Crop-spraying contractors need an agricultural spraying drone for fields that are too wet, steep or tall in crop for a tractor. They buy it through farm-machinery dealers, who also hold spares. Two people bring it on a trailer, work from a small pad beside the field, refill it many times a day and wash it down at night. It meets rain, dust, fertiliser and pesticide.

It runs electrically from packs that suit the dealers' 68.4 V chargers. A worn or broken part must be replaceable at the dealer's bench with hand tools. This is a premium working machine: payload and uptime come before price, but spares must stay affordable.

The maker is a small airframe workshop. It doesn't lay up carbon or wind motors, and at this volume it can pay for only a few simple moulds.

| Need | Target or limit |
|---|---|
| Volume | 200 aircraft a year |
| Liquid carried | 120 L, taken as 120 kg |
| Mass with packs, tank empty | 98 kg |
| Hover with a full tank | 0.13 h, at 35 kW |
| Spray flow | at least 30 L/min, with 2.5 bar at the supply |
| Space with everything turning | within 4 × 4 m |
| Size on the trailer, packs carried separately | within 1.6 × 1.6 × 1.2 m high |
| Clearance under the body for stubble | at least 80 mm |
| Heaviest routine lift for one person | 20 kg |
| Failure of any one propulsion motor | the aircraft must stay controllable with a full tank |
| Weather | outdoor, wet; electrical equipment to IP65 |

**Design reasoning**

I start from the mass. The limit of 98 kg plus 120 kg of liquid makes 218 kg, or 2,140 N. Spread over four arms that is 535 N each in hover. For control and gusts I want about 1.7 times that, so I size each arm for 910 N.

**Lift inside a four-metre square**

Eight separate 1.6 m rotors in a ring would need about 6 m. Four large single rotors of 1.9 m would fit, and they are the thriftiest: ideal hover power is about 19 kW. But one failed motor then drops the aircraft. I choose four pairs of 1.6 m rotors, one above and one below each arm end, turning opposite ways. Treated as one disc per pair, they need about 22.3 kW ideally, so 35 kW leaves 64% for the efficiency of blades, motors and controllers. That is the price of the spare motor. The rotor axes stand at ±930 and ±889 mm, so the swept width is 2 × (930 + 800) = 3,460 mm.

If one motor stops, its partner gives about 455 N at full speed. The opposite arm must match it, and the other two then carry (2,140 − 910) / 2 = 615 N each of their 910 N. On paper the thrust suffices; flight must prove it.

The motors drive directly, as a gearbox would add wear and grease in the spray. Hover takes 35 kW / 8 = 4.4 kW a motor. At an estimated 1,570 rpm and 90% efficiency that is 24 N m, against 26 rated and 42 peak. The partner of a stopped motor needs about 24 × 455 / 267 = 41 N m, so whether it can bear the heat until landing must be worked out. Each shaft runs in two sealed 6004 bearings, held both ways, since the lower rotor pushes towards its base.

**Tank in the middle, packs beside it**

The liquid must sit near the centre of lift, because it leaves during the flight. The tank therefore passes down through a rectangular frame of 40 × 60 × 3 mm box beams, with 7 mm to each side beam. Its shoulder rests on four load cells, which show what is left. The upper part spreads aft over the rear beam, so I estimate the full load's centre 70 mm behind the centre of lift. That is 120 × 9.81 × 0.07 = 82 N m, or about 23 N more on each rear arm.

A single 32 kg battery behind the tank breaks the lifting limit and would pull the empty aircraft's balance about 100 mm aft. Two 16 kg packs, one on each side at mid-length, avoid that. They drop onto rails and plug in by themselves. Hover draws 35,000 / 68.4 = 512 A. Each side's connector and fuse are rated 700 A, but its terminals on the bars bear that for only 60 s, so one side's wiring can carry a landing of up to a minute; the pack itself must be tested at that current.

The keel is 100 mm above the ground. To keep it the lowest point of the body, the outlet is in the rear wall and the floor falls towards a sump at the back. Two skids of 30 × 2 mm tube carry the aircraft.

**Folding the arms**

Arms that fold downwards fail at the front: the rotor axis would end 732 − 685 = 47 mm above the floor, with a motor bell of 86 mm radius. So they fold sideways about upright pins, the front pair first and the rear pair outside them. The rear motors then set the width: 2 × (573 + 86) = 1,318 mm.

Full lift puts 910 N × 0.685 m = 623 N m into a front hinge. Lift presses the upper edges of the joint's faces together and tries to open the lower ones. If the 14 mm pin took the whole couple at its two bushes, 56 mm apart, each would see 11 kN, or 66 MPa on 14 × 12 mm. An over-centre hook lever closes the side opposite the pin. I assume that it may take half the moment, 312 N m over 33 mm or about 9.5 kN, so the lever is 7075-T6. Its throat, 7.7 × 30 mm and 9 mm off the line of pull, then sees about 330 MPa. That is below the yield of about 500, but fatigue and the latch's preload have still to be reckoned. A spring plunger blocks it, and a switch under it stops the motors from arming with a lever open.

The arm tubes are bought carbon, 54 mm outside and 50 inside. Just outside the hinge the stress is 910 × 581 / 4,096 mm³ = 129 MPa. Stubs are 48 mm inside, with a sleeve that doubles the wall at the frame. They are clamped there, not glued, so a broken one can be changed. A nylon clip on each stub holds the folded arm.

**Liquid**

Two magnetically coupled pumps, rated 17.5 L/min each, sit behind the tank on one strainer. Each feeds a spinning-disc atomiser on a lance that swings out under a rear rotor. The tightest bore is 8 mm: 0.29 L/s through 50 mm² is 5.8 m/s, about 0.17 bar for each velocity head. A valve at each atomiser closes without current, since the tank would otherwise drain through it.

**What 200 a year allows**

Corners, hinge halves and motor mounts are milled from 6061-T6; they need stiff seats and no tooling. Bays, tray and brackets are laser-cut and bent 5052, with bend radii and reliefs to suit. The tank is rotomoulded HDPE with a 5 mm wall: one plain mould, with necks, seats and outlet turned or milled and welded in. Three welded ties hold its flat walls together. Moulds also go to the nose cover, the filler caps and the tee clamps on the legs. Motor parts are turned round bought stators and magnet rings. Blades, controllers, packs, pumps and sensors are bought complete.

**Current and cables**

Both packs feed two copper bars in a closed housing in the nose. A pair of 25 mm² leads runs from there inside each arm, for 128 A in hover. They cross the hinge through bell-mouthed liners, and two loose turns in the outer tube give the length that folding draws out. The arms have no fuses: one that blew would take away a whole pair of rotors. The controllers limit what the motors draw, but not a short in a lead, which could start a fire or blow both main fuses and drop the aircraft. So each motor needs its own fused pair of leads from the bars; the fuse size and the room in the bus housing, corners and hinge have to be worked out.

**Building and mending**

The frame is bonded and screwed first, then skids, battery bays and the arms with their motors go on. The corners stay open on top until the leads are laid. The nose follows, then the tank comes down from above and a keeper tube is passed through it. Strainer, pumps and lances are fitted behind. Propellers and packs come last. An arm comes off at its hinge pin once its leads are unplugged and drawn out. With its propeller off, a motor comes off whole, as a key reaches its screws through holes in the bell.

**Check against the brief**

- Liquid, 120 L: to be tested. I estimate just under 122 L, which is little margin for a moulded wall.
- Mass, 98 kg: missed. The parts add up to about 113 kg, and the cables to about 4 kg more, 3 kg of it in 11 m of arm leads: 117 kg. A weight budget must find 19 kg, and what the fused leads add, in the milled parts, motors and controllers; lighter bought ones cost more. I put these at about 23, 15 and 5 kg, so over two fifths of them must go; whether that can be done is still open.
- Hover, 0.13 h at 35 kW: missed at that mass. At 237 kg the power becomes 35 × (237/218)^1.5 = 39.7 kW, and 4,788 Wh lasts 0.121 h with nothing in reserve. Hover torque rises to about 26.1 N m on average and 27.1 in the rear motors, above their rated 26, and full thrust falls to 1.6 times the weight. Weight is the first thing to work on: at 98 kg the packs would last 4,788 / 35,000 = 0.137 h. That is only 5% more than asked, with the packs run flat, so a hover with a full tank must be timed.
- Flow, 30 L/min at 2.5 bar: to be tested; the pumps are rated 35 L/min together.
- Working space: met, 3.46 × 3.38 m.
- Trailer size: met, about 1.32 × 1.42 × 1.07 m. The packs must come out first. Only friction holds the folded blades, so straps must tie them to the arms; these aren't in the model yet.
- Clearance: met, 100 mm.
- Lift: met for the packs, 16 kg each. Missed for loading by hand: without packs the aircraft is about 85 kg, or 43 kg for each of two people, so the trailer needs a hoist, which the buyer has yet to agree to. The packs are 68.4 V units, as the chargers ask.
- One motor lost: to be tested. At 237 kg, with the liquid's centre aft, the busiest arm needs about 750 N of its 910. A short in an arm's leads could still drop the aircraft.
- IP65: missed for the motors until a test shows otherwise, as they are open for cooling. Their bearings are sealed, but enamel alone would be all that keeps the spray off the copper, so the windings are bought potted in resin, about 80 g a motor. The motors must still be tested to IP65 and for heat at hover torque, since the resin closes gaps that cooling air passes through. The flight controller is rated IP65; speed controllers, fuse boxes and power connectors IP67, but the battery connectors only with a pack in. For washing and the trailer they need sealing caps, still to be drawn. The packs, spray motors, valves, flow meters, level sensor, nose antennas, bus housing and coated hub board are to be tested.
- Fertiliser and pesticide: not shown. The spray hoses are EPDM, which swells in oil-based sprays, so they need a resistant lining; then all wetted parts must be soak-tested.
- Repair with hand tools: met for arms, stubs, motors, propellers and spray parts, though a tube and its glued hinge half change as one piece. Missed for the frame, whose corners are bonded to the beams. The bonded frame, with its rivet nuts set, is therefore sold to dealers as one spare, dearer than a corner, to which the rest is screwed or clamped.
- Affordable spares: not costed.
- Volume, 200 a year: the processes suit it; not costed.

The latch's share of the hinge load is my other open question, and a loaded arm test must settle it.

The model that follows doesn't have each motor's fused leads or the weight savings yet. It can't be released before these and the other changes named above are made and the tests are passed.

design.py (build123d, millimetres) builds the pieces and their assembly, and ends with product, the parts list, where each made piece names the folder of its shop programs. Its other words: bodies: what moves as one, the first standing still; joins: how the copies of a body hold; joints: a tree, each at 0 in the pose drawn; stops: copies that meet at the end of a range; springs: their two ends; cables: drawn only; order: each copy with the way it comes from, and how far; show: about six seconds of the product at work; yearly: how many are made in a year; spec: the ratings, loads, sizes and flows of such a product; drives: what moves each axis; tools: tool points with their payload; balances: it walks, flies, swims or balances. Part 1 of 5:

FILE: design.py
"""Folding 120 L crop spraying drone with four coaxial rotor pairs."""

from functools import cache
from math import acos, atan, atan2, cos, degrees, radians, sin, tan

from build123d import *


# Layout: the nose points to -y. On an arm, x runs outward along the tube and +y is the side to which it folds.
ROTOR_X, ROTOR_Y, ARM_Z, ARM_ANGLE = 930, 889, 732, 39
QUARTERS = [(1, -1), (-1, -1), (1, 1), (-1, 1)]  # front left, front right, rear left, rear right
HINGE_AT = [685, 685, 560, 560]  # inboard of the rotor axis
FOLD = [132, 132, 127, 127]
MOUTH_AT = 858
TUBE_D, TUBE_END = 54, 42
TUBE_BORE, STUB_BORE, EXIT_L, EXIT_W, EXIT_AT = 50, 48, 52, 22, 189
SLEEVE_BORE, SLEEVE_L = 42, 120  # doubles the wall of a stub where it leaves its socket
PROPELLER_ANGLE = [68, 66, 124, 122, 120, 121, 56, 54]  # upper and lower rotor of each arm
CLOCKWISE = [True, False, False, True, False, True, True, False]  # with blades all of one hand it would spin about its mast: pairs and neighbours are opposed

# Frame
BEAM_W, BEAM_H, BEAM_WALL = 40, 60, 3
SIDE_X, SIDE_END, CROSS_Y, CROSS_END = 180, 235, 295, 125
BEAM_TOP, BEAM_BOTTOM = ARM_Z + BEAM_H / 2, ARM_Z - BEAM_H / 2
SPIGOT, SPIGOT_SCREWS = 50, (12, 38)
SPIGOT_PLAY = (0.4, 0.7, 0.1)  # at each side, above and below: room for the scatter of the extrusion, filled with toughened epoxy
CHANNEL_W, CHANNEL_FLOOR, PASSAGE_D = 22, -17, 32
SOCKET_DEPTH, SOCKET_W, SOCKET_H, SOCKET_ROUND, CORNER_H, LID_T = 62, 66, 84, 22, 66, 2
ROOT_SEAT = TUBE_D + 0.05  # the slit socket closes on the ground tube, which comes out again when its screws are undone
CORNER_BAY, CORNER_HOLLOW = 5, (44, 10)  # pockets under the lid and over the leg's flange
EAR_OUT, EAR_H, EAR_Y, EAR_END, SLIT = 47, 22, 41, 40, 2
ROOT_SCREWS, ROOT_LOCK, SLIT_SAW_D, SLIT_SAW_Y = (-10, -28), -50, 63, 56
SIGNAL_WINDOW, MIDDLE_WINDOW, OUTER_WINDOW = (47, 46), (0, 54), (55, 30)  # middle and width: the first in the front beam's front wall, the others in its rear wall
WINDOW_H, DROP_X, DROP_D = 42, 58, 24
RIVET_NUT = {4: (6, 8.7, 4.5), 5: (7, 9.8, 5.5)}  # hole, length as set, thread

# Landing gear
LEG_D, LEG_WALL = 30, 2
LEG_BEND = 66  # the tightest that the tube bears
LEG_TOP = (178, 281, ARM_Z - CORNER_H / 2)
LEG_LEAN, LEG_RAKE = 10.5, 27  # outward, and fore and aft
KNEE_Z, FOOT_Y, ARCH_Y, ARCH_Z = 110, (-512, -371, 411), (-296, 333), 73
LEG_GAP, LEG_NECK, LEG_SOCKET_L, LEG_SOCKET_D, LEG_PLAY, LEG_FLANGE, LEG_HOLES, LEG_BOLT = 20, 38, 88, 40, 0.3, (54, 64, 6), (32, 52), 58
CROSSBAR_Z, CROSSBAR_D, CROSSBAR_WALL, CROSSBAR_GAP = 372, 25, 1.5, 22
TEE_HALF, TEE_BRANCH, TEE_WALL, TEE_GAP, TEE_FLANGE = 48, 62, 3.5, 1, 4
PEG_AT, PEG_D, LEG_HOLLOW = 44, 5, 24

# Folding joint
HALF_L, HALF_W, HALF_H, HALF_ROUND, HALF_SQUARE, HALF_FLOOR = 104, 64, 66, 28, 46, 20
PIN_Y, PIN_D, PIN_THREAD, KNUCKLE_R, BUSH_D, BUSH_L, WAY_D = 36, 14, 13, 13, 16, 12, 44
FORK_GAP, FORK_H, FORK_TIP, RELIEF_Y, RELIEF_DEPTH = 68.2, 84, 62, 12, 14
FORK_STEP, FORK_GUARD = 18, 4  # beyond the pin the cheeks only guard the joint, and are thinner
LOCK_AT, PAD_W, PAD_L, SEAT_D = 90, 26, 28, TUBE_D + 0.15
LATCH_Y, PIVOT_X, CATCH_X, LATCH_PIN, PIN_PRESS, LUG_R = -45, 28, -24, 10, 0.03, 10
PAST_CENTRE, HOOK_T, HOOK_TIP, HOOK_SET, HEEL_X, FINGER_X = 2, 12, -36, 1.3, (6, 12), -12
SAFETY_Y, SWITCH_X, SWITCH_D, SWITCH_L, LINER_BORE, LINER_NOSE = -60.7, -8, 8, 14, 30, 10
LEVER_H, LEVER_PLAY, LEVER_BACK, LEVER_TAIL, LEVER_GRIP, LEVER_OPEN = 30, 0.3, -58, 40, -88, 20
SPRING_X, SPRING_D, SPRING_WIRE, SPRING_SEAT, SPRING_FITTED, SPRING_FREE = 51, 10, 1.1, 3, 24, 30
HOLDER_T, HOLDER_FACE, HOLDER_STEM, CLIP_ANGLE, CLIP_L, CLIP_T = 30, 96, 36, 40, 100, 20
CLIP_BORE, CLIP_WALL, CLIP_JAW, CLIP_PAD, CLIP_SCREW, CLIP_SEAT = 63, 15, 26, 11, 9, 12
BUFFER_D, BUFFER_H, BUFFER_STEM = 16, 6, 6

# Motor head: z runs from the mount's pad towards the propeller
MOUNT_L, MOUNT_W, MOUNT_H, MOUNT_PAD, MOUNT_SCREWS = 76, 66, 90, 10, (-20, 20)
PILOT_D, PILOT_H, MOUNT_WINDOW, BASE_CIRCLE, BASE_FLOOR = 50, 2, (44, 30), 67, 6
BASE_D, BASE_H, STATOR_SEAT, BELL_Z, BELL_D = 92, 61, 88, 25, 172
TOWER_D, WELL_D, WELL_THROAT = 51, 84, 36
BEARING_BORE, INNER_RING_D, BEARING_D, BEARING_W, BEARING_Z = 20, 27, 42, 12, (8, 44)  # sealed bearing 6004-2RS C3
BEARING_PRESS, BEARING_PLAY, BOND_PLAY, SHAFT_HOLLOW = 0.01, 0.02, 0.06, (14, 48)  # pressed on the shaft (k5), slid into the base (H7) with retaining compound
GROOVE_D, GROOVE_W, END_PLAY = 44.5, 1.85, 0.1  # circlip DIN 472
SHAFT_SEAT = BEARING_Z[1] + BEARING_W
GROOVE_Z = SHAFT_SEAT + END_PLAY
SHAFT_HEAD, SHAFT_HEAD_H, SHAFT_TOP, SHAFT_THREAD, SHAFT_WASHER = 26, 3, 83, 18, 4
KEY_W, KEY_L, KEY_Z, KEY_FLOOR, KEY_ROOF = 5, 20, 70, 7, 12.3  # parallel key DIN 6885 A
GUARD_T, GUARD_D, LEAD_X, LEAD_Y = 1.2, 164, -58, (34, 41, 48)
STACK_Z, STACK_H, STATOR_D, TEETH, POLES, AIR_GAP, END_TURNS = 35, 25, 159, 36, 42, 0.7, 6
RING_BORE, RING_TOP, CAP_SPIGOT, CAP_UNDER, CAP_TOP = 168, 73, 68, 72.5, 77
CAP_HUB_D, CAP_HUB_Z, CAP_RECESS_D, CAP_BOSS_D, CAP_PILOT_D, CAP_PILOT_H, CAP_ACCESS_D = 64, 66, 160, 32, 30, 7, 7
VENTS, VENT_R, VENT_W, VENT_ARC = 6, 67, 13, 26
HUB_HOLES, HUB_T, HUB_W, HUB_SEAT, HUB_SEAT_L, HUB_BORE = (24, 48), 22, 60, 6, 92, 24
HUB_PILLAR, HUB_PILLAR_X = (12, 30), 18.5
HUB_POCKET, HUB_POCKET_X = (24, 28, 17), 30.5
BLADE_PIVOT, BLADE_EYE, BLADE_ROOT, WASHER_T, PLATE_T, PLATE_W = 52, 40, 12.5, 1, 6, 36
BLADE_BUSH, POST_PLAY, GRIP_PLAY = 16, 0.08, 0.2  # a blade turns on a post of the hub, with so much play across and along it
GRIP_RING, GRIP_GROOVE = (18, 3), (4, 2.2)  # O-ring under the lower washer, which gives the friction, and its groove's width and depth
BLADE_Z = CAP_TOP + HUB_T + GRIP_PLAY + WASHER_T + BLADE_ROOT / 2
PLATE_Z = BLADE_Z + BLADE_ROOT / 2 + WASHER_T
BLADE_ROWS = [  # radius, leading edge, trailing edge, pitch angle, thickness, coning
    (74, 17, -17, 0, 12, 0), (100, 22, -24, 6, 12, 2), (130, 29, -38, 16, 12, 4), (175, 35, -54, 21, 11.5, 6.5),
    (230, 37, -57, 20.5, 11, 9), (330, 35, -52, 17, 10, 12), (450, 31, -46, 13.5, 8.6, 15), (570, 25, -41, 11, 7, 17),
    (680, 16, -38, 9.5, 5.4, 19), (750, 5, -38, 8.5, 4, 20), (799, -10, -41, 8, 2.6, 20)]
BLADE_SHANK, BLADE_CAMBER, BLADE_EDGE = 14, 0.06, 1.2
ESC_AT, ESC_L, ESC_H, ESC_T, ESC_Y, ESC_HOLES = 183, 186, 156, 21, 31, (144, 128)
ESC_SEAT, YOKE_T, YOKE_STEM, YOKE_BAR, YOKE_SLIT, YOKE_SCREW = 10, 10, 30, 14, 8, 41
ESC_PORTS, ESC_PORT_DEPTH = {"power": (-14, 68, 13), "return": (6, 68, 14), "signal": (6, 42, 8)}, 6  # sealed sockets for plus, minus and signal, keyed by size: x, z and diameter
PORT_SIDE = {"power": 1, "return": -1, "signal": 1}  # the sockets in use lie above or below the tube, and the others are capped
SPLITTER_WALL, SOCKET_CAP_H = 2, 3
STRAP_X, STRAP_W, STRAP_T, STRAP_BEND, STRAP_TOP, STRAP_LEG, STRAP_SCREW = -18, 40, 1.5, 2, 88, 32, 64

# Tank
TANK_WALL, TANK_EDGE, TANK_HOLLOW = 5, 9, (3.5, 8)  # a hollow's radius outside, and inside
TANK_STEP, TANK_SHOULDER, TANK_SCOOP, TANK_BROW, TANK_TOP = 770, 790, 855, 955, 1005
TANK_LOWER = [(30, -176), (45, -190), (135, -190), (153, -172), (153, 222), (113, 268)]
TANK_UPPER = [(153, -150), (178, -162), (202, -162), (202, 158), (305, 158), (305, 245), (220, 365)]
TANK_WAIST = [(202, -125), (85, 158), (202, 158)]
TANK_RIB, TANK_RIB_FLOOR, TANK_RIB_MOUTH = 22, 64, 88  # an upright rib sunk into each side
TANK_KEEL = [(30, 100), (125, 130), (153, 165)]  # x and z: the floor is a trough with bilges
TANK_FALL = [(150, 100), (-162, 120), (-190, 144)]  # y and z: it falls aft to a level sump at the outlet
NECK_AT, NECK_TILT = (155, 232, 985), (11, 10)
NECK_FOOT, NECK_D, NECK_BORE, NECK_HOLE, NECK_H, NECK_THREAD, NECK_PITCH = 124, 150, 106, 112, 58, 20, 3
CAP_D, CAP_H, CAP_WALL, CAP_LUGS, VENT_D = 172, 28, 3, 4, 12
GASKET_T, GASKET_SET = 3, 2  # closed-cell foam, free and squeezed
OUTLET_Z, OUTLET_D, OUTLET_FLANGE, OUTLET_HOLE, OUTLET_L, OUTLET_BORE = 129, 38, 4, 30, 18, 24  # in the rear wall, so that nothing hangs under the tank
OUTLET_RING, OUTLET_GROOVE, OUTLET_RING_AT = (20, 2.5), 3.4, 8  # O-ring on the strainer's spigot
CELL_X, CELL_Y, CELL_SCREWS, CELL_SEAT, CELL_LEAD, CELL_HOLE, CELL_STOP = 171, (-125, 180), (48, 63), 9, 80, 14, 0.6
PEG_SEAT, PEG_W, PEG_T, TANK_PEG, PEG_L, PEG_PLAY = ((-20, 80), (-50, 75)), 28, 12, 18, 11, 1  # the front and the rear seats reach so far either way from their pegs
CROSS_TIES, LONG_TIE, TIE_D, TIE_WALL = (600, 370), 495, 32, 3  # heights and pipe
TIE_FLANGE, TIE_HOLE, TIE_SPIGOT = (54, 5), 38, 3
KEEPER_Z, KEEPER_D, KEEPER_WALL, KEEPER_PROUD = CROSS_TIES[0], 16, 2, 2.5
INSERT_X, INSERT_Z, INSERT_HOLE, INSERT_T = 36, 206, 16, 3

PUMP_Y, PUMP_Z, PORT_X, PUMP_X, PUMP_OUT, METER_H, HOSE_D, HOSE_BORE, BARB = 320, 162, 34, 60, 44, 56, 20, 13, 22
FILTER_D, FILTER_TOP, FILTER_TAB, FILTER_INLET = 54, 240, 6, 15.5
HANGER_T, HANGER_SLIT, HANGER_FACE, HANGER_HOLES = 10, 5, 28, (-8, 12)
LANCE_Y, LANCE_Z, LANCE_L, LANCE_D, LANCE_BORE, LANCE_SEAT, LANCE_SWING = 535, 334, 456, 16, 12, 26, 90
SWIVEL_L, SWIVEL_HALF, SWIVEL_NECK, SWIVEL_TAB, ATOMISER_INLET, ATOMISER_DISC = 50, 16, 24, 8, 30, -28
VALVE_L, VALVE_COIL, VALVE_REACH = 48, 26, 46
DRIVER_SIZE, DRIVER_HOLES, DRIVER_PORT_H = (160, 32, 56), (140, 36), 6
DRIVER_PORTS = {"front cell": (38, 8), "rear cell": (50, 8), "lock": (62, 8), "meter": (74, 8), "valve": (30, 21), "atomiser": (44, 21), "trunk": (58, 21), "pump": (72, 21), "sensor": (14, 21)}  # on each side of its underside

# Batteries
PACK_X, PACK_Z, PACK_W, PACK_L, PACK_H, PACK_CAP, PACK_FOOT = 288, 520, 160, 310, 352, 58, 42
PACK_LID, PANEL_SIZE = 6, (124, 104, 18)  # the lid lies so far under the bumpers' tops
BAIL_REACH, BAIL_GRIP, BAIL_LEG, BAIL_PIN, BAIL_PLAY, BAIL_SWING = 88, 20, 12, 8, 0.2, 91
RAIL_X, RAIL_W, RAIL_T, RAIL_Z, RAIL_SCREWS, LATCH_Z = 254, 16, 14, (552, 785), (570, 650, 740), 712
RAIL_PLAY, RAIL_TAPER, RAIL_LEAD, GROOVE_FLARE = (0.3, 0.5), 5, 25, (5, 7)  # across and along the pack
BAY_T, BAY_BEND, BAY_HALF, BAY_FLANGE, BAY_TOP = 3, 4, 158, 68, 788
BAY_RELIEF, BAY_INSET, BAY_NOTCH, BAY_SCREWS = 7, 10, 38, ((-144, -120, 120, 144), (712, 752))
TAB_W, TAB_H, TAB_GAP, TAB_BOLT = 28, 28, 0.2, 18  # the floor's ends are bent up and bolted to the cheeks
BAY_WINDOWS, FLOOR_WINDOW = [(78, 100, 120, 150, 20), (58, 212, 88, 44, 12)], (32, 200, 12)  # y, z, width, height and corner in the back
PLUNGER_PIN, PLUNGER_TRAVEL, PACK_LIFT = 5, 5, 450
PLUG_HALF, PLUG_SCREWS, FUSE_Y, FUSE_SIZE, FUSE_SCREWS = 35, (-24, 24), -197, (85, 56, 50), (-15, 15)
PLUG_H, CONTACT_Z, CONTACT_T, CONTACT_W, CONTACT_H, CONTACT_Y, CONTACT_FLOAT, CONTACT_LEAF, CONTACT_PRESS = 26, 17, 6, 26, 24, 20, 1.2, 0.4, 0.2
SHROUD_WELL, SHROUD_WALL, SHROUD_RIM, SHROUD_PLAY = (11.2, 33), 2.6, 7, 0.4  # each blade stands in a well that a 12 mm finger can't enter
LEAD_LANE, LEAD_Z, FUSE_OUT, BRANCH_X, BRANCH_HOLE = 193.5, (768.5, 781.2), (-216, 48), 174, 12  # the main leads lie behind the bay's back, under the tank's shoulder

# Nose
NOSE_WALL, NOSE_DRAFT, NOSE_BOTTOM, NOSE_HEM, NOSE_CREASE, NOSE_DECK, NOSE_BEVEL = 2.5, 3, 697, 780, 797, 815, 28
NOSE_PLAN = [(72, -464), (146, -410), (183, -367), (235, -297), (203, -199)]
NOSE_SPINE = [(70, -464, 797), (67, -390, 865), (87, -226, 902)]
SPINE_FACET = 6  # cut off each shoulder of the spine
CHEEK_Z, CHEEK_FLARE, CHEEK_END = 756, 13, (119, -431)
NOTCH_W, NOTCH_TOP, SKIRT_END = 116, 752, 177
ANTENNA_AT, PILLARS, BOSS_Z = (168, -299), [(105, -385), (112, -CROSS_Y)], 802
TRAY_T, TRAY_BEND, TRAY_REAR, TRAY_LIP, TRAY_HALF, TRAY_SCREWS = 2.5, 3, -198, 778, 122, (120, 20)
CLINCH = {3: (4.2, 6.3, 1.5), 4: (5.4, 7.9, 2)}  # self-clinching nuts: hole, body, height
BOARD_Y, BOARD_Z, BOARD_SIZE, BOARD_CORNER, BOARD_HOLES = -374, BEAM_BOTTOM + 6, (150, 76, 1.6), 3, (140, 66)
HUB_PLUGS = {  # sealed JST JWPF headers on the hub board: x and y from its middle, and pins
    "front left": (58, 26, 6), "front right": (-58, 26, 6), "rear left": (43, 26, 6), "rear right": (-43, 26, 6), "supply": (0, 29, 2), "spray": (30, 26, 3),
    "throttles": (-24, -28, 8), "flight controller": (-4, -28, 6), "camera": (16, -28, 4), "front radar": (38, -28, 4), "terrain radar": (56, -28, 4)}
BUS_Z, BUS_APART, BUS_L, BUS_W, BUS_T, BUS_ARMS, BUS_END = 734, 22, 196, 16, 6, (18, 54), 90  # one row of two-pole plugs, a finger apart
HOUSING_SIZE, HOUSING_WALL, HOUSING_FLANGE, HOUSING_SCREWS, HOUSING_HOLE = (210, 51, 22), 5, 10, [(110, -20), (110, 20), (36, 32)], 12.5
TERMINAL_D, TERMINAL_L, TERMINAL_THREAD = 12, HOUSING_WALL + GASKET_SET, 11  # longer than the wall is thick: the screw clamps copper to copper, and only foam presses on the plastic
SOCKET_FLANGE, SOCKET_NOSE, SOCKET_PLUG, BARREL_AT, BARREL_L, BARREL_RISE = (21, 43, 4), (12, 12), (18, 40, 22), 12, 18, 40
PILOT_SIZE, PILOT_FEET, DAMPER_H = (110, 64, 30), (92, 22), 15
CAMERA_Y, CAMERA_SCREWS, RECEIVER_AT, RECEIVER_H, TRAY_WAY, TRAY_WAY_D = -442, (-18, 18), (112, -350), 22, (58, -430), 16
AERIAL_D, AERIAL_L, AERIAL_FOOT = 12, 180, (18, 44)  # hangs from the rear crossbar
RADAR_SIZE, RADAR_HOLES, RADAR_TILT, RADAR_Y, TERRAIN_Y = (68, 76, 28), (-18, 18), 14, -380, -333
BRACKET_T, BRACKET_BEND, BRACKET_W, BRACKET_FOOT, BRACKET_LEG, BRACKET_HOLES, BRACKET_SEAT, RADAR_DROP = 2.5, 3, 84, 34, 88, (-32, 32), 20, 72

LEAD_IN = 0.4
PITCH = {3: 0.5, 4: 0.7, 5: 0.8, 6: 1, 8: 1.25, 10: 1}  # M10 is fine
CLEAR = {3: 3.4, 4: 4.5, 5: 5.5, 6: 6.6, 8: 8.5}
X, Y, Z = Vector(1, 0, 0), Vector(0, 1, 0), Vector(0, 0, 1)
BOTH = (1, -1)


def block(x, y, z, mode=Mode.ADD):
    """A box between two values on each axis."""
    with Locations((sum(x) / 2, sum(y) / 2, sum(z) / 2)):
        Box(abs(x[1] - x[0]), abs(y[1] - y[0]), abs(z[1] - z[0]), mode=mode)


def rod(at, along, d, length, mode=Mode.ADD):
    with Locations(Plane(at, z_dir=along)):
        Cylinder(d / 2, length, align=(Align.CENTER, Align.CENTER, Align.MIN), mode=mode)


def hole(at, along, d, depth):
    rod(at, along, d, depth, Mode.SUBTRACT)


def tapped(at, along, d, depth):
    """A blind thread with the core hole that runs on beneath it."""
    hole(at, along, d, depth)
    hole(at, along, round(d - PITCH[d], 1), depth + 2 * PITCH[d])


def lead_in(at, along, d):
    with Locations(Plane(at, z_dir=along)):
        Cone(d / 2 + LEAD_IN, d / 2 - LEAD_IN, 2 * LEAD_IN, align=(Align.CENTER, Align.CENTER, Align.MIN), mode=Mode.SUBTRACT)


def outline(points, plane=Plane.XY):
    """A face through (x, y) or (x, y, corner radius)."""
    with BuildSketch() as sketch:
        make_face(Wire.make_polygon([p[:2] for p in points]).edges())
        for x, y, radius in (p for p in points if len(p) == 3):
            fillet(sketch.vertices().sort_by_distance((x, y, 0))[0], radius)
    face = sketch.sketch.face()
    return plane * (face if face.normal_at().Z > 0 else -face)


def prism(points, start, end, plane=Plane.XY, mode=Mode.ADD):
    extrude(outline(points, plane.offset(start)), end - start, dir=plane.z_dir, mode=mode)


def turned(points, mode=Mode.ADD):
    """A body of revolution about z through (radius, z)."""
    revolve(outline(points, Plane.XZ), Axis.Z, mode=mode)


def trim(at, outward, inset=0):
    split(bisect_by=Plane(at, z_dir=outward).offset(-inset), keep=Keep.BOTTOM)


def both_sides(points):
    return [*points, *[(-p[0], *p[1:]) for p in reversed(points) if p[0]]]


def both_halves(points):
    return [*points, *[(p[0], -p[1], *p[2:]) for p in reversed(points) if p[1]]]


def rectangle(w, h, r=0):
    return [(x * w / 2, y * h / 2, *([r] if r else [])) for x, y in ((1, 1), (-1, 1), (-1, -1), (1, -1))]


def polar(radius, angle):
    return radius * cos(radians(angle)), radius * sin(radians(angle))


def hexagon(across):
    return [polar(across / 2 / cos(radians(30)), 60 * k) for k in range(6)]


def on(at, outward):
    """The place of a screw or washer that sits at a point of a face."""
    return Location(Plane(at, z_dir=outward))


# ---------------------------------------------------------------- frame

MOUTH = Vector(ROTOR_X, ROTOR_Y) - Vector(*polar(MOUTH_AT, ARM_ANGLE))
LEG_WAY = Vector(sin(radians(LEG_LEAN)), tan(radians(LEG_RAKE)), -cos(radians(LEG_LEAN))).normalized()
LEG_TILT, LEG_TURN = degrees(acos(-LEG_WAY.Z)), degrees(atan2(LEG_WAY.Y, LEG_WAY.X))


def in_corner(x, y, *radius):
    """A point of the rear left quarter of the frame, seen from the mouth of its arm socket."""
    p = (Vector(x, y) - MOUTH).rotate(Axis.Z, -ARM_ANGLE)
    return (p.X, p.Y, *radius)


def leg_holes():
    return [Vector(*LEG_TOP[:2]) + Vector(*p).rotate(Axis.Z, LEG_TURN) for p in rectangle(*LEG_HOLES)]


LID_SCREWS = [(-76, 27.5), (-76, -27.5), in_corner(150, 263)[:2]]
SPIGOT_H = [BEAM_H / 2 - BEAM_WALL - play for play in SPIGOT_PLAY[1:]]  # above and below its middle
BEAM_SCREWS = [*[(SIDE_X, SIDE_END - d) for d in SPIGOT_SCREWS], *[(CROSS_END - d, CROSS_Y) for d in SPIGOT_SCREWS]]


def corner_plan(spigot, front):
    """The corner from above, with spigots of that length; front: the points round the socket."""
    s, b, c = BEAM_W / 2 - BEAM_WALL - SPIGOT_PLAY[0], BEAM_W / 2 + 3, 1 if spigot else 0
    flank = lambda y: ((y - MOUTH.Y - SOCKET_W / 2 * cos(radians(ARM_ANGLE))) / sin(radians(ARM_ANGLE)), SOCKET_W / 2, 9)
    cheek = lambda x: ((x - MOUTH.X - SOCKET_W / 2 * sin(radians(ARM_ANGLE))) / cos(radians(ARM_ANGLE)), -SOCKET_W / 2, 9)
    tip = lambda w: [(w * s, spigot - 3), (w * (s - 1), spigot)][::w] if c else [(w * s, 0)]
    prong = [(b, -11), (s, -4, 7.5), *tip(1), *tip(-1), (-s, -4, 7.5)]
    return [*front, flank(CROSS_Y + b), *[in_corner(CROSS_END - d, CROSS_Y + w, *r) for w, d, *r in prong],
            *[in_corner(SIDE_X + w, SIDE_END - d, *r) for w, d, *r in prong[::-1]], cheek(SIDE_X + b)]


def corner_pocket():
    c, wide, past, wall = CHANNEL_W / 2, CHANNEL_W / 2 + CORNER_BAY, SPIGOT + 5, -SOCKET_DEPTH - 6
    return [(wall, -22, 7.5), (wall, 22, 7.5), in_corner(181, CROSS_Y + wide), in_corner(CROSS_END + 16, CROSS_Y + wide, 12), in_corner(CROSS_END + 7, CROSS_Y + c),
            in_corner(CROSS_END - past, CROSS_Y + c), in_corner(CROSS_END - past, CROSS_Y - c), in_corner(142, CROSS_Y - c, 12), in_corner(SIDE_X - c, 252, 12),
            in_corner(SIDE_X - c, SIDE_END - past), in_corner(SIDE_X + c, SIDE_END - past), in_corner(SIDE_X + c, SIDE_END + 7), in_corner(SIDE_X + wide, SIDE_END + 16, 12), in_corner(SIDE_X + wide, 266)]


@cache
def make_corner_a():
    half = SOCKET_W / 2
    with BuildPart() as corner:
        prism(corner_plan(SPIGOT, [(-SOCKET_DEPTH, -half), (-SOCKET_DEPTH, half)]), -CORNER_H / 2, CORNER_H / 2)
        for side, spigot_h in zip(BOTH, SPIGOT_H):
            for x, y in (((0, CROSS_END), (CROSS_Y - 25, CROSS_Y + 25)), ((SIDE_X - 25, SIDE_X + 25), (0, SIDE_END))):
                prism([in_corner(x[a], y[b]) for a, b in ((0, 0), (1, 0), (1, 1), (0, 1))], side * spigot_h, side * CORNER_H, mode=Mode.SUBTRACT)
        prism(rectangle(SOCKET_W, SOCKET_H, SOCKET_ROUND), -SOCKET_DEPTH, 0, Plane.YZ)
        prism([(0, 0), (0, EAR_OUT), (-EAR_END, EAR_OUT), (-EAR_END - 14, half, 10.5), (-SOCKET_DEPTH, half), (-SOCKET_DEPTH, 0)], -EAR_H / 2, EAR_H / 2)
        prism(corner_pocket(), CHANNEL_FLOOR, CORNER_H / 2, mode=Mode.SUBTRACT)
        hole((0, 0, 0), -X, ROOT_SEAT, SOCKET_DEPTH)
        hole((-SOCKET_DEPTH, 0, 0), -X, PASSAGE_D, 8)
        lead_in((0, 0, 0), -X, ROOT_SEAT)
        with BuildSketch(Plane.XY.offset(-SLIT / 2)):
            SlotCenterPoint((0, SLIT_SAW_Y), (-EAR_END, SLIT_SAW_Y), SLIT_SAW_D)
        extrude(amount=SLIT, mode=Mode.SUBTRACT)
        for x in ROOT_SCREWS:
            hole((x, EAR_Y, 0), Z, CLEAR[6], EAR_H)
            hole((x, EAR_Y, 0), -Z, 6, EAR_H)
        hole((ROOT_LOCK, 0, 0), Z, 6, SOCKET_H)
        for x, y in LID_SCREWS:
            tapped((x, y, CORNER_H / 2), -Z, 4, 9)
        for x, y in BEAM_SCREWS:
            hole((*in_corner(x, y), -SPIGOT_H[1]), Z, 6, SPIGOT_H[1] + CHANNEL_FLOOR)
        for p in leg_holes():
            tapped((*in_corner(p.X, p.Y), -CORNER_H / 2), Z, 6, 10)
        hole((*in_corner(*LEG_TOP[:2]), -CORNER_H / 2), Z, *CORNER_HOLLOW)
    return corner.part


@cache
def make_corner_b():
    with BuildPart() as corner:
        add(mirror(make_corner_a(), Plane.XZ, mode=Mode.PRIVATE))
    return corner.part


@cache
def make_corner_lid():
    with BuildPart() as lid:
        prism(corner_plan(0, [(-SOCKET_DEPTH - 0.5, -SOCKET_W / 2), (-SOCKET_DEPTH - 0.5, SOCKET_W / 2)]), -LID_T / 2, LID_T / 2)
        for x, y in LID_SCREWS:
            hole((x, y, LID_T), -Z, CLEAR[4], 2 * LID_T)
    return lid.part


def box_beam(half_length):
    """Box section along x, with the holes for the corners' screws underneath."""
    block((-half_length, half_length), (-BEAM_W / 2, BEAM_W / 2), (-BEAM_H / 2, BEAM_H / 2))
    block((-half_length, half_length), (BEAM_WALL - BEAM_W / 2, BEAM_W / 2 - BEAM_WALL), (BEAM_WALL - BEAM_H / 2, BEAM_H / 2 - BEAM_WALL), Mode.SUBTRACT)
    for side in BOTH:
        for d in SPIGOT_SCREWS:
            hole((side * (half_length - d), 0, -BEAM_H / 2), Z, CLEAR[6], BEAM_WALL)


CELL_WAYS = list(zip(CELL_Y, BOTH))  # each load cell's pad, and the way its bar runs from there
SIDE_TOP_SCREWS = [*[(CELL_X, y + way * d) for y, way in CELL_WAYS for d in CELL_SCREWS], *[(SIDE_X, y) for y in PLUG_SCREWS], *[(SIDE_X, FUSE_Y + y) for y in FUSE_SCREWS]]


# Rivet nuts: thread, place on the beam, outward
LEFT_NUTS = [*[(5, (y, SIDE_X - x, BEAM_H / 2), Z) for x, y in SIDE_TOP_SCREWS], *[(5, (y, -BEAM_W / 2, z - ARM_Z), -Y) for y in BAY_SCREWS[0] for z in BAY_SCREWS[1]]]
RIGHT_NUTS = [(d, (x, -y, z), Vector(0, -out.Y, out.Z)) for d, (x, y, z), out in LEFT_NUTS]
FRONT_NUTS = [*[(4, (x, y, BEAM_H / 2), Z) for x, y in (*rectangle(*PILOT_FEET), (PILLARS[1][0], 0), (-PILLARS[1][0], 0))], *[(5, (x, y, -BEAM_H / 2), -Z) for x, y in rectangle(*TRAY_SCREWS)]]
REAR_NUTS = [*[(4, (x, BEAM_W / 2, z), Y) for x, z in rectangle(*DRIVER_HOLES)], *[(4, (x, 0, -BEAM_H / 2), -Z) for x in BRACKET_HOLES]]


def nut_holes(nuts):
    for d, at, outward in nuts:
        hole(at, -outward, RIVET_NUT[d][0], BEAM_WALL)
        lead_in(at, -outward, RIVET_NUT[d][0])


@cache
def make_left_beam():
    """x runs aft, -y outboard."""
    with BuildPart() as beam:
        box_beam(SIDE_END)
        nut_holes(LEFT_NUTS)
        for y, way in CELL_WAYS:
            hole((y + way * CELL_LEAD, SIDE_X - CELL_X, BEAM_H / 2), -Z, CELL_HOLE, BEAM_WALL)
        hole((FUSE_Y, SIDE_X - BRANCH_X, BEAM_H / 2), -Z, BRANCH_HOLE, BEAM_WALL)
    return beam.part


@cache
def make_right_beam():
    with BuildPart() as beam:
        add(mirror(make_left_beam(), Plane.XZ, mode=Mode.PRIVATE))
    return beam.part


BEAM_WINDOWS = {-1: both_sides([SIGNAL_WINDOW]), 1: both_sides([MIDDLE_WINDOW, OUTER_WINDOW])}  # by the side of the wall


@cache
def make_front_beam():
    with BuildPart() as beam:
        box_beam(CROSS_END)
        for side, windows in BEAM_WINDOWS.items():
            for middle, wide in windows:
                prism([(middle + x, z, r) for x, z, r in rectangle(wide, WINDOW_H, 8)], 0, -side * BEAM_W / 2, Plane.XZ, Mode.SUBTRACT)
        nut_holes(FRONT_NUTS)
    return beam.part


@cache
def make_rear_beam():
    with BuildPart() as beam:
        box_beam(CROSS_END)
        for side in BOTH:
            hole((side * DROP_X, 0, -BEAM_H / 2), Z, DROP_D, BEAM_WALL)
        nut_holes(REAR_NUTS)
    return beam.part


# ---------------------------------------------------------------- landing gear

SOCKET_WAY = Vector(sin(radians(LEG_TILT)), 0, -cos(radians(LEG_TILT)))
TEE_ANGLE = degrees(acos(LEG_WAY.X))
TEE_AT = Vector(LEG_TOP) + LEG_WAY * ((CROSSBAR_Z - LEG_TOP[2]) / LEG_WAY.Z)
TEE_UP, TEE_ACROSS = Vector(*polar(1, TEE_ANGLE)), Vector(*polar(1, TEE_ANGLE - 90))
TEE_SCREWS = [TEE_ACROSS * -26 + TEE_UP * 36, TEE_ACROSS * -26 - TEE_UP * 36, Vector(31, 22.5), Vector(24, -22.5)]


def skid_path():
    """The corners of the skid's centre line in its own plane: x aft, y up the legs from their tops."""
    down = lambda z: (z - LEG_TOP[2]) / cos(radians(LEG_LEAN))
    leg = lambda way, h: Vector(way * (LEG_TOP[1] - h * tan(radians(LEG_RAKE))), h)
    top, floor = -LEG_GAP * cos(radians(LEG_RAKE)), down(LEG_D / 2)
    return [leg(-1, top), leg(-1, down(KNEE_Z)), *[Vector(y, floor) for y in FOOT_Y[:2]], *[Vector(y, down(ARCH_Z)) for y in ARCH_Y], Vector(FOOT_Y[2], floor), leg(1, floor), leg(1, top)]


@cache
def make_left_skid():
    path = skid_path()
    with BuildPart() as skid:
        with BuildLine() as line:
            FilletPolyline(*path, radius=LEG_BEND)
        with BuildSketch(Plane(path[0], z_dir=path[1] - path[0])):
            Circle(LEG_D / 2)
            Circle(LEG_D / 2 - LEG_WALL, mode=Mode.SUBTRACT)
        sweep(path=line.wire())
        for end, knee in (path[:2], path[:-3:-1]):
            way = (knee - end).normalized()
            across = leg_bolt_way(end.X > 0)
            hole(end + way * (LEG_BOLT - LEG_GAP) - across * LEG_D, across, CLEAR[5], 2 * LEG_D)
    return skid.part


@cache
def make_right_skid():
    with BuildPart() as skid:
        add(mirror(make_left_skid(), Plane.XY, mode=Mode.PRIVATE))
    return skid.part


def leg_bolt_way(rear):
    """The way of a leg's level cross bolt, in the skid's own axes."""
    way = Vector(*polar(1, LEG_TURN + 90))
    return Vector(way.Y * (1 if rear else -1), -way.X * sin(radians(LEG_LEAN)), way.X * cos(radians(LEG_LEAN)))


@cache
def make_leg_socket():
    (long, wide, thick), r = LEG_FLANGE, LEG_SOCKET_D / 2
    across = Vector(-SOCKET_WAY.Z, 0, SOCKET_WAY.X)
    edge = lambda side, d: ((p := SOCKET_WAY * d + across * side * r).X, p.Z)
    root = lambda side: edge(side, (side * r * across.Z + thick) / -SOCKET_WAY.Z)
    with BuildPart() as socket:
        prism(both_halves([(-long / 2, wide / 2, 8), (long / 2 - 1, wide / 2, 8), (long / 2 + 11, r)]), -thick, 0)
        prism([(long / 2 + 11, 0), (long / 2 + 11, -thick), (*root(1), 6.2), edge(1, LEG_NECK), edge(-1, LEG_NECK), (*root(-1), 6.2), (-long / 2, -thick), (-long / 2, 0)], -r, r, Plane.XZ)
        rod(SOCKET_WAY * LEG_NECK, SOCKET_WAY, LEG_SOCKET_D, LEG_SOCKET_L - LEG_NECK)
        hole(SOCKET_WAY * LEG_GAP, SOCKET_WAY, LEG_D + LEG_PLAY, LEG_SOCKET_L)
        hole(SOCKET_WAY * LEG_GAP, -SOCKET_WAY, LEG_HOLLOW, 2 * LEG_GAP)
        for side in BOTH:
            hole(SOCKET_WAY * LEG_BOLT + Y * side * (r - 1), Y * side, 12, 2)
        hole(SOCKET_WAY * LEG_BOLT - Y * r, Y, CLEAR[5], 2 * r)
        for x, y in rectangle(*LEG_HOLES):
            hole((x, y, 0), -Z, CLEAR[6], thick)
    return socket.part


@cache
def make_crossbar():
    with BuildPart() as bar:
        rod((CROSSBAR_GAP - TEE_AT.X, 0, 0), X, CROSSBAR_D, 2 * (TEE_AT.X - CROSSBAR_GAP))
        hole((-TEE_AT.X, 0, 0), X, CROSSBAR_D - 2 * CROSSBAR_WALL, 2 * TEE_AT.X)
        for side in BOTH:
            hole((side * (TEE_AT.X - PEG_AT), 0, -CROSSBAR_D), Z, PEG_D + 0.3, 2 * CROSSBAR_D)
    return bar.part


def tee_body(bored=True):
    """Half a tee clamp: the crossbar leaves along x, the leg runs through the origin."""
    spot = lambda along, across, *r: (*tuple(TEE_UP * along + TEE_ACROSS * across)[:2], *r)
    leg, bar = LEG_D / 2 + TEE_WALL, CROSSBAR_D / 2 + TEE_WALL
    plan = [spot(TEE_HALF, -32, 5), spot(24, -32, 5), spot(18, -leg - 2), spot(-18, -leg - 2), spot(-24, -32, 5), spot(-TEE_HALF, -32, 5),
            spot(-TEE_HALF, leg + 2), (34, -29), (TEE_BRANCH, -bar - 2), (TEE_BRANCH, bar + 2), (40, 29), spot(TEE_HALF, leg + 2)]
    with BuildPart() as tee:
        rod(TEE_UP * -60, TEE_UP, 2 * leg, 120)
        rod((0, 0, 0), X, 2 * bar, TEE_BRANCH + 5)
        block((-60, 80), (-70, 70), (0, TEE_GAP / 2 + TEE_FLANGE))
        trim((0, 0, TEE_GAP / 2), -Z)
        extrude(outline(plan), leg + 1, dir=Z, taper=3, mode=Mode.INTERSECT)
        if bored:
            hole(TEE_UP * -60, TEE_UP, LEG_D, 120)
            hole((0, 0, 0), X, CROSSBAR_D, TEE_BRANCH + 5)
            for p in TEE_SCREWS:
                hole(p, Z, CLEAR[4], 2 * TEE_FLANGE)
            rod((PEG_AT, 0, CROSSBAR_D / 2 - 2.5), Z, PEG_D, 3)
    return tee.part


@cache
def make_tee_half():
    return tee_body()


@cache
def make_tee_mate():
    with BuildPart() as tee:
        add(mirror(tee_body(), Plane.XZ, mode=Mode.PRIVATE))
    return tee.part


# ---------------------------------------------------------------- arms

def carbon_tube(start, end, bore, locks):
    rod((start, 0, 0), X, TUBE_D, end - start)
    hole((start, 0, 0), X, bore, end - start)
    for x in locks:
        hole((x, 0, -TUBE_D), Z, 6.2, 2 * TUBE_D)


@cache
def make_stub_tube(hinge_at):
    root = -MOUTH_AT - SOCKET_DEPTH
    with BuildPart() as tube:
        carbon_tube(root, -hinge_at - HALF_FLOOR, SLEEVE_BORE, [-hinge_at - LOCK_AT])
        hole((root + SLEEVE_L, 0, 0), X, STUB_BORE, MOUTH_AT)
        hole((ROOT_LOCK - MOUTH_AT, 0, 0), Z, 6.2, TUBE_D)
    return tube.part


@cache
def make_arm_tube(hinge_at):
    with BuildPart() as tube:
        carbon_tube(HALF_FLOOR - hinge_at, TUBE_END, TUBE_BORE, [LOCK_AT - hinge_at])
        for x in (0, LOCK_AT - hinge_at):
            hole((x, -TUBE_D, 0), Y, 6.2, 2 * TUBE_D)
        with BuildSketch():
            with Locations((-EXIT_AT, 0)):
                SlotOverall(EXIT_L, EXIT_W)  # cable exits
        extrude(amount=TUBE_D, both=True, mode=Mode.SUBTRACT)
    return tube.part


@cache
def make_tube_grommet():
    """Lines a cable exit, with a lip on each side of the tube's wall."""
    slot = lambda more: SlotOverall(EXIT_L + more, EXIT_W + more)
    with BuildPart() as grommet:
        with BuildSketch():
            slot(1.5)
        extrude(amount=TUBE_D)
        rod((-EXIT_L, 0, 0), X, TUBE_D + 2, 2 * EXIT_L, Mode.INTERSECT)
        hole((-EXIT_L, 0, 0), X, TUBE_BORE - 2, 2 * EXIT_L)
        add(Pos(EXIT_AT, 0, 0) * make_arm_tube(HINGE_AT[0]), mode=Mode.SUBTRACT)
        with BuildSketch():
            slot(-3)
        extrude(amount=TUBE_D, mode=Mode.SUBTRACT)
    return grommet.part


def latch_lug(x, y=LATCH_Y):
    return [(x - LUG_R, -HALF_W / 2, 6.5), (x - LUG_R, y - LUG_R, LUG_R - 0.5), (x + LUG_R, y - LUG_R, LUG_R - 0.5), (x + LUG_R, -HALF_W / 2, 6.5)]


def tube_seat(way):
    """The bonded seat of the tube, the cable way behind it and the slot for the lever."""
    hole((way * HALF_FLOOR, 0, 0), X * way, SEAT_D, HALF_L)
    lead_in((way * HALF_L, 0, 0), X * -way, SEAT_D)
    hole((way * HALF_FLOOR, 0, 0), X * -way, WAY_D, HALF_FLOOR + 1.5)
    block((-HALF_L, HALF_L), (-HALF_L, -HALF_W / 2), (-LEVER_H / 2 - LEVER_PLAY, LEVER_H / 2 + LEVER_PLAY), Mode.SUBTRACT)


@cache
def make_inner_hinge_half():
    w, k = HALF_W / 2, KNUCKLE_R
    with BuildPart() as half:
        prism([(-HALF_SQUARE, -w), *latch_lug(CATCH_X, SAFETY_Y), (0, -w), (0, PIN_Y - k - 4, 6.5), (k, PIN_Y - k + 4, 10), (k, PIN_Y + k, k - 0.5), (-6, PIN_Y + k, 14), (-24, w, 9), (-HALF_SQUARE, w)], -HALF_H / 2, HALF_H / 2)
        prism(rectangle(HALF_W, HALF_H, HALF_ROUND), -HALF_L, -HALF_SQUARE, Plane.YZ)
        tube_seat(-1)
        hole((0, PIN_Y, -HALF_H), Z, BUSH_D, 2 * HALF_H)
        hole((CATCH_X, LATCH_Y, -HALF_H), Z, LATCH_PIN - PIN_PRESS, 2 * HALF_H)
        hole((CATCH_X, SAFETY_Y, -HALF_H), Z, 10, 2 * HALF_H)
        hole((SWITCH_X, -w, 0), Y, SWITCH_D, w)
        hole((-LOCK_AT, 0, -HALF_H), Z, 6, 2 * HALF_H)
        for side in BOTH:
            lead_in((0, PIN_Y, side * HALF_H / 2), Z * -side, BUSH_D)
    return half.part


@cache
def make_outer_hinge_half():
    w, k, f = HALF_W / 2, KNUCKLE_R + 2, FORK_GAP / 2
    fork = [(HALF_SQUARE, -12), (HALF_SQUARE, 12), (7, PIN_Y + k, 12), (-12, PIN_Y + k, 14), (-FORK_TIP, 20, 10), (-FORK_TIP, -8, 10), (-20, -w, 20), (22, -w, 20)]
    with BuildPart() as half:
        prism([(0, -w), *latch_lug(PIVOT_X), (HALF_SQUARE, -w), (HALF_SQUARE, w), (26, w, 10.5), (16, w + 10), (0, w)], -HALF_H / 2, HALF_H / 2)
        with BuildSketch(Plane.YZ.offset(HALF_SQUARE)) as barrel:
            RectangleRounded(HALF_W, HALF_H, HALF_ROUND)
            Rectangle(PAD_W, FORK_H)
            fillet([v for v in barrel.vertices() if abs(abs(v.X) - PAD_W / 2) < 0.01 and abs(v.Y) < HALF_H / 2], 8.5)
        extrude(amount=HALF_L - HALF_SQUARE)
        for side in BOTH:
            block((HALF_SQUARE, HALF_L - PAD_L), (-w, w), (side * HALF_H / 2, side * FORK_H), Mode.SUBTRACT)
        prism(fork, -FORK_H / 2, FORK_H / 2)
        block((-HALF_L, 0), (-HALF_W, HALF_W), (-f, f), Mode.SUBTRACT)
        block((-HALF_L, -FORK_STEP), (-HALF_W, HALF_W), (FORK_GUARD - FORK_H / 2, FORK_H / 2 - FORK_GUARD), Mode.SUBTRACT)
        prism([(RELIEF_Y, -f, 8.5), (HALF_W, -f), (HALF_W, f), (RELIEF_Y, f, 8.5)], 0, RELIEF_DEPTH, Plane.YZ, Mode.SUBTRACT)
        tube_seat(1)
        hole((0, PIN_Y, -FORK_H), Z, PIN_D, 2 * FORK_H)
        hole((PIVOT_X, LATCH_Y, -FORK_H), Z, LATCH_PIN - PIN_PRESS, 2 * FORK_H)
        hole((LOCK_AT, 0, -FORK_H), Z, 6, 2 * FORK_H)
        for side in BOTH:
            hole((LOCK_AT, 0, side * FORK_H / 2), Z * -side, 11, 6)
        hole((LOCK_AT, -w, 0), Y, 6, 10)
        hole((SPRING_X, -w, 0), Y, SPRING_D + 1, SPRING_SEAT)
    return half.part


def hinge_pin_profile():
    r = PIN_D / 2 - 0.03
    return [(r - 0.5, 0.3 - FORK_H), (r, 0.8 - FORK_H), (r, 0), (10, 0), (10, 1.5), (9, 2.5)]


@cache
def make_hinge_pin():
    with BuildPart() as pin:
        turned([(0, 0.3 - FORK_H), *hinge_pin_profile(), (0, 2.5)])
        tapped((0, 0, 0.3 - FORK_H), Z, 6, PIN_THREAD)
    return pin.part


HOOK_WAY = Vector(*polar(1, 180 - PAST_CENTRE))
HOOK_FACE = Vector(CATCH_X, LATCH_Y) + HOOK_WAY * LATCH_PIN / 2 + Vector(*polar(HOOK_SET, 90 - PAST_CENTRE))


@cache
def make_latch_lever():
    """The face of the screw in its hook draws the halves together and goes past centre; then its heel lies on the outer half, and its finger over the lock switch."""
    side, back, neck, hook = -HALF_W / 2, LEVER_BACK, LATCH_Y - LATCH_PIN / 2 - LEVER_PLAY, CATCH_X - LATCH_PIN / 2 - 1
    tail = LATCH_Y - (LEVER_TAIL * sin(radians(LEVER_OPEN)) + HALF_W / 2 + LATCH_Y) / cos(radians(LEVER_OPEN))
    with BuildPart() as lever:
        prism([(PIVOT_X + LEVER_TAIL, tail), (PIVOT_X + 16, tail, 4.5), (PIVOT_X + 6, LATCH_Y + 9.5, 8), (HEEL_X[1], side), (HEEL_X[0], side), (FINGER_X, side - 1.5, 1), (FINGER_X, neck, 4.2),
               (hook, neck, 4.2), (hook, HOOK_TIP, 1), (hook - HOOK_T, HOOK_TIP, 2), (hook - HOOK_T, LATCH_Y - 7, 4.2), (LEVER_GRIP, LATCH_Y - 1.5, 2), (LEVER_GRIP, LATCH_Y - 6.5, 2),
               (CATCH_X - 26, back, 40), (PIVOT_X + LEVER_TAIL, back, 5)], -LEVER_H / 2, LEVER_H / 2)
        hole((PIVOT_X, LATCH_Y, -LEVER_H), Z, LATCH_PIN + 0.1, 2 * LEVER_H)
        hole(HOOK_FACE, HOOK_WAY, 8, HOOK_T + 4)
        hole((SPRING_X, SPRING_SEAT - HALF_W / 2 - SPRING_FITTED, 0), Y, SPRING_D + 3, 10)
    return lever.part


@cache
def make_lock_switch():
    with BuildPart() as switch:
        rod((0, 0, 0), -Z, SWITCH_D - 0.1, SWITCH_L)
    return switch.part


@cache
def make_inner_liner():
    """z runs outward from the hinge's face. Its nose stands in the other half before the faces meet, so that no lead is nipped."""
    r, bore = WAY_D / 2, LINER_BORE / 2
    with BuildPart() as liner:
        turned([(bore, -HALF_FLOOR, 4), (r, -HALF_FLOOR), (r, 0), (bore + 4, 0), (bore + 3, LINER_NOSE, 0.8), (bore, LINER_NOSE, 2)])
        block((-SWITCH_D / 2 - 0.5, SWITCH_D / 2 + 0.5), (-r, r), (-HALF_FLOOR, SWITCH_X + SWITCH_D / 2 + 0.5), Mode.SUBTRACT)
    return liner.part


@cache
def make_outer_liner():
    with BuildPart() as liner:
        turned([(LINER_BORE / 2, LINER_NOSE + 1, 4), (WAY_D / 2, LINER_NOSE + 1), (WAY_D / 2, HALF_FLOOR), (LINER_BORE / 2, HALF_FLOOR, 4)])
    return liner.part


@cache
def make_latch_spring():
    with BuildPart() as spring:
        rod((0, 0, 0), Z, SPRING_D, SPRING_FITTED)
        hole((0, 0, 0), Z, SPRING_D - 2 * SPRING_WIRE, SPRING_FITTED)
    return spring.part


CLIP_WAY = Vector(*polar(1, CLIP_ANGLE))

@cache
def make_clip_holder():
    r, t = TUBE_D / 2 + 6, HOLDER_T / 2
    with BuildPart() as holder:
        with BuildSketch(Plane.YZ):
            Circle(r)
            with Locations((HOLDER_FACE / 2 + t, 0)):
                Rectangle(HOLDER_FACE + 2 * t, HOLDER_STEM)
            with Locations((-EAR_OUT / 2, 0)):
                Rectangle(EAR_OUT, 2 * EAR_H)
            with Locations((55, 0)):
                RectangleRounded(34, 20, 7, mode=Mode.SUBTRACT)
        extrude(amount=t, both=True)
        fillet([e for e in holder.edges().filter_by(Axis.X) if abs(Vector(e.center().Y, e.center().Z).length - r) < 0.01 and abs(e.center().Z) > 1], 6.5)
        trim((0, HOLDER_FACE, 0), CLIP_WAY)
        hole((-t, 0, 0), X, TUBE_D, HOLDER_T)
        block((-t, t), (-EAR_OUT, 0), (-SLIT / 2, SLIT / 2), Mode.SUBTRACT)
        hole((0, -EAR_Y + 2, -HOLDER_T), Z, CLEAR[5], 2 * HOLDER_T)
        for side in BOTH:
            tapped((0, HOLDER_FACE, side * CLIP_SCREW), -CLIP_WAY, 5, 12)
    return holder.part


@cache
def make_arm_clip():
    """x runs from its foot to the folded tube, y is upright; the tube snaps in behind two rubber buffers, which spread the jaws."""
    inner, outer, stem, tip = CLIP_BORE / 2, CLIP_BORE / 2 + CLIP_WALL, HOLDER_STEM / 2, CLIP_L + CLIP_JAW
    with BuildPart() as clip:
        with BuildSketch() as plan:
            with Locations((CLIP_L, 0)):
                Circle(outer)
            add(outline(both_halves([(0, stem), (CLIP_L, stem)])))
            fillet([v for v in plan.vertices() if abs(abs(v.Y) - stem) < 0.01 and v.X > 1], 20)
            add(outline(both_halves([(CLIP_L, 2 * outer), (CLIP_L + 2 * outer, 2 * outer)])), mode=Mode.SUBTRACT)
            add(outline(both_halves([(CLIP_L, outer), (tip, outer, 2)])))
            with Locations((CLIP_L, 0)):
                Circle(inner, mode=Mode.SUBTRACT)
            add(outline(both_halves([(CLIP_L, inner), (tip - 5, inner), (tip, inner + 2.5), (tip + 20, inner + 2.5)])), mode=Mode.SUBTRACT)
        extrude(amount=CLIP_T / 2, both=True)
        for side in BOTH:
            hole((0, side * CLIP_SCREW, 0), X, CLEAR[5], CLIP_SEAT)
            hole((CLIP_SEAT, side * CLIP_SCREW, 0), X, 10, CLIP_L - CLIP_SEAT)
            hole((CLIP_L + CLIP_PAD, 0, 0), Y * side, BUFFER_STEM, outer)
    return clip.part


@cache
def make_clip_pad():
    with BuildPart() as pad:
        r, stem = BUFFER_D / 2, BUFFER_STEM / 2
        turned([(0, -BUFFER_H), (r - 1.5, -BUFFER_H, 1), (r, 0), (stem, 0), (stem, CLIP_WALL), (stem + 0.6, CLIP_WALL), (stem - 1, CLIP_WALL + 3), (0, CLIP_WALL + 3)])
    return pad.part


def holder_at(fold):
    """Where the holder sits on the stub, so that the tube, folded so far, lies home in the clip."""
    centre = Vector(0, HOLDER_FACE) + CLIP_WAY * (CLIP_L - (CLIP_BORE - TUBE_D) / 2 + 0.05 + CLIP_T / 2 * abs(sin(radians(fold - 90 - CLIP_ANGLE))))
    return ((centre.Y - PIN_Y) * cos(radians(fold)) + PIN_Y) / sin(radians(fold)) - centre.X


# ---------------------------------------------------------------- motor heads

BASE_SCREWS = [polar(BASE_CIRCLE / 2, a) for a in (45, 135, 225, 315)]


@cache
def make_motor_mount():
    w, h, pad, ear = MOUNT_W / 2, MOUNT_H / 2, MOUNT_H / 2 - MOUNT_PAD, EAR_H / 2
    waist = [(19, 25.5, 4.2), (19, pad, 4.2), (w, pad), (w, h)]
    with BuildPart() as mount:
        prism(both_halves([(EAR_OUT, ear), (w, ear, 4.2), *waist, *[(-x, *rest) for x, *rest in reversed(waist)], (-w, ear)]), -MOUNT_L / 2, MOUNT_L / 2, Plane.YZ)
        hole((-MOUNT_L, 0, 0), X, TUBE_D, 2 * MOUNT_L)
        lead_in((-MOUNT_L / 2, 0, 0), X, TUBE_D)
        block((-MOUNT_L, MOUNT_L), (0, EAR_OUT), (-SLIT / 2, SLIT / 2), Mode.SUBTRACT)
        for side in BOTH:
            hole((0, 0, side * h), Z * -side, PILOT_D, PILOT_H + 0.5)
            with BuildSketch():
                SlotOverall(*MOUNT_WINDOW)
            extrude(amount=side * h, mode=Mode.SUBTRACT)
            for x, y in BASE_SCREWS:
                hole((x, y, side * h), Z * -side, 6, MOUNT_PAD + 2)
        for x in MOUNT_SCREWS:
            hole((x, EAR_Y, 0), Z, CLEAR[6], EAR_H)
            hole((x, EAR_Y, 0), -Z, 6, EAR_H)
        hole((0, -w, 0), Y, 6, 10)
    return mount.part


def motor_base_profiles():
    """Outside from the top down, and bore from the top down."""
    seat, bore = (STATOR_SEAT - BOND_PLAY) / 2, (BEARING_D + BEARING_PLAY) / 2
    outside = [(seat - 0.5, BASE_H), (seat, BASE_H - 1), (seat, BELL_Z), (BASE_D / 2, BELL_Z), (BASE_D / 2, 3), (BASE_D / 2 - 3, 0),
               (PILOT_D / 2 - 0.025, 0), (PILOT_D / 2 - 0.025, 0.5 - PILOT_H), (PILOT_D / 2 - 0.525, -PILOT_H)]
    return outside, [(bore + 0.5, BASE_H), (bore, BASE_H - 0.5), (bore, BEARING_Z[0]), (WELL_THROAT / 2, BEARING_Z[0]), (WELL_THROAT / 2, -PILOT_H)]


@cache
def make_motor_base():
    outside, bore = motor_base_profiles()
    with BuildPart() as base:
        turned([*outside, *reversed(bore)])
        hole((0, 0, GROOVE_Z), Z, GROOVE_D, GROOVE_W)
        turned([(TOWER_D / 2, BASE_FLOOR), (WELL_D / 2, BASE_FLOOR), (WELL_D / 2, BASE_H), (TOWER_D / 2, BASE_H)], Mode.SUBTRACT)
        for x, y in BASE_SCREWS:
            hole((x, y, 0), Z, CLEAR[6], BASE_FLOOR)
        for way in (X, Y, -X, -Y):
            hole(way * BASE_D / 2 + Z * (BASE_FLOOR + 5), -way, 8, 7)  # drains and cooling air
    return base.part


@cache
def make_winding_guard():
    with BuildPart() as guard:
        with BuildSketch():
            Circle(GUARD_D / 2)
            Circle(STATOR_SEAT / 2 + 0.25, mode=Mode.SUBTRACT)
            with PolarLocations(VENT_R, 10, start_angle=180, angular_range=300):
                Circle(9, mode=Mode.SUBTRACT)
            with Locations((LEAD_X, LEAD_Y[1])):
                SlotOverall(25, 11, rotation=90, mode=Mode.SUBTRACT)
        extrude(amount=GUARD_T)
    return guard.part


@cache
def make_stator():
    r = STATOR_D / 2
    with BuildPart() as stator:
        with BuildSketch(Plane.XY.offset(STACK_Z)):
            Circle(r)
            Circle(r - 20, mode=Mode.SUBTRACT)
            with PolarLocations(0, TEETH, start_angle=180 / TEETH):
                Polygon(*both_halves([(r + 1, 1.2), (r - 2, 1.2), (r - 3, 3.7), (r - 15.5, 2.6)])[::-1], align=None, mode=Mode.SUBTRACT)
            with PolarLocations((r - 20 + STATOR_SEAT / 2 + 3) / 2, 6):
                Rectangle(r - 21 - STATOR_SEAT / 2, 3)
        extrude(amount=STACK_H)
        turned([(STATOR_SEAT / 2, BELL_Z + GUARD_T), (STATOR_SEAT / 2 + 3, BELL_Z + GUARD_T), (STATOR_SEAT / 2 + 3, STACK_Z + STACK_H), (STATOR_SEAT / 2, STACK_Z + STACK_H)])
    return stator.part


@cache
def make_winding():
    r = STATOR_D / 2
    with BuildPart() as winding:
        with PolarLocations(r - 9.2, TEETH):
            with Locations((0, 0, STACK_Z + STACK_H / 2)):
                Box(11.6, 10.6, STACK_H + 2 * END_TURNS)
                Box(11.6, 6.5, STACK_H, mode=Mode.SUBTRACT)
        turned([(r - 14, STACK_Z - END_TURNS), (r - 4, STACK_Z - END_TURNS), (r - 4, STACK_Z - 4), (r - 14, STACK_Z - 4)])
    return winding.part


@cache
def make_magnet_ring():
    inner = STATOR_D / 2 + AIR_GAP
    with BuildPart() as ring:
        turned([(RING_BORE / 2, BELL_Z), (BELL_D / 2, BELL_Z), (BELL_D / 2, RING_TOP), (RING_BORE / 2, RING_TOP)])
        with PolarLocations(inner, POLES):
            with Locations((2.2, 0, STACK_Z + STACK_H / 2)):
                Box(4.4, 9.5, STACK_H)
    return ring.part


def rotor_cap_profiles():
    """The top from the pilot outward, the underside from the boss outward, and the bore upward. The boss clamps the inner rings against the shaft's head."""
    pilot, spigot, high, r = CAP_PILOT_D / 2 - 0.025, (RING_BORE - BOND_PLAY) / 2, CAP_TOP + CAP_PILOT_H, BEARING_BORE / 2
    top = [(pilot - 0.5, high), (pilot, high - 0.5), (pilot, CAP_TOP), (CAP_HUB_D / 2 + 6, CAP_TOP), (BELL_D / 2 - 1.5, RING_TOP + 2.5), (BELL_D / 2, RING_TOP + 1)]
    under = [(INNER_RING_D / 2, SHAFT_SEAT), (CAP_BOSS_D / 2, SHAFT_SEAT + 2.5), (CAP_BOSS_D / 2, CAP_HUB_Z), (CAP_HUB_D / 2, CAP_HUB_Z), (CAP_HUB_D / 2, CAP_SPIGOT),
             (spigot - 0.5, CAP_SPIGOT), (spigot, CAP_SPIGOT + 0.8), (spigot, RING_TOP), (BELL_D / 2, RING_TOP)]
    return top, under, [(r + LEAD_IN, SHAFT_SEAT), (r, SHAFT_SEAT + LEAD_IN), (r, high)]
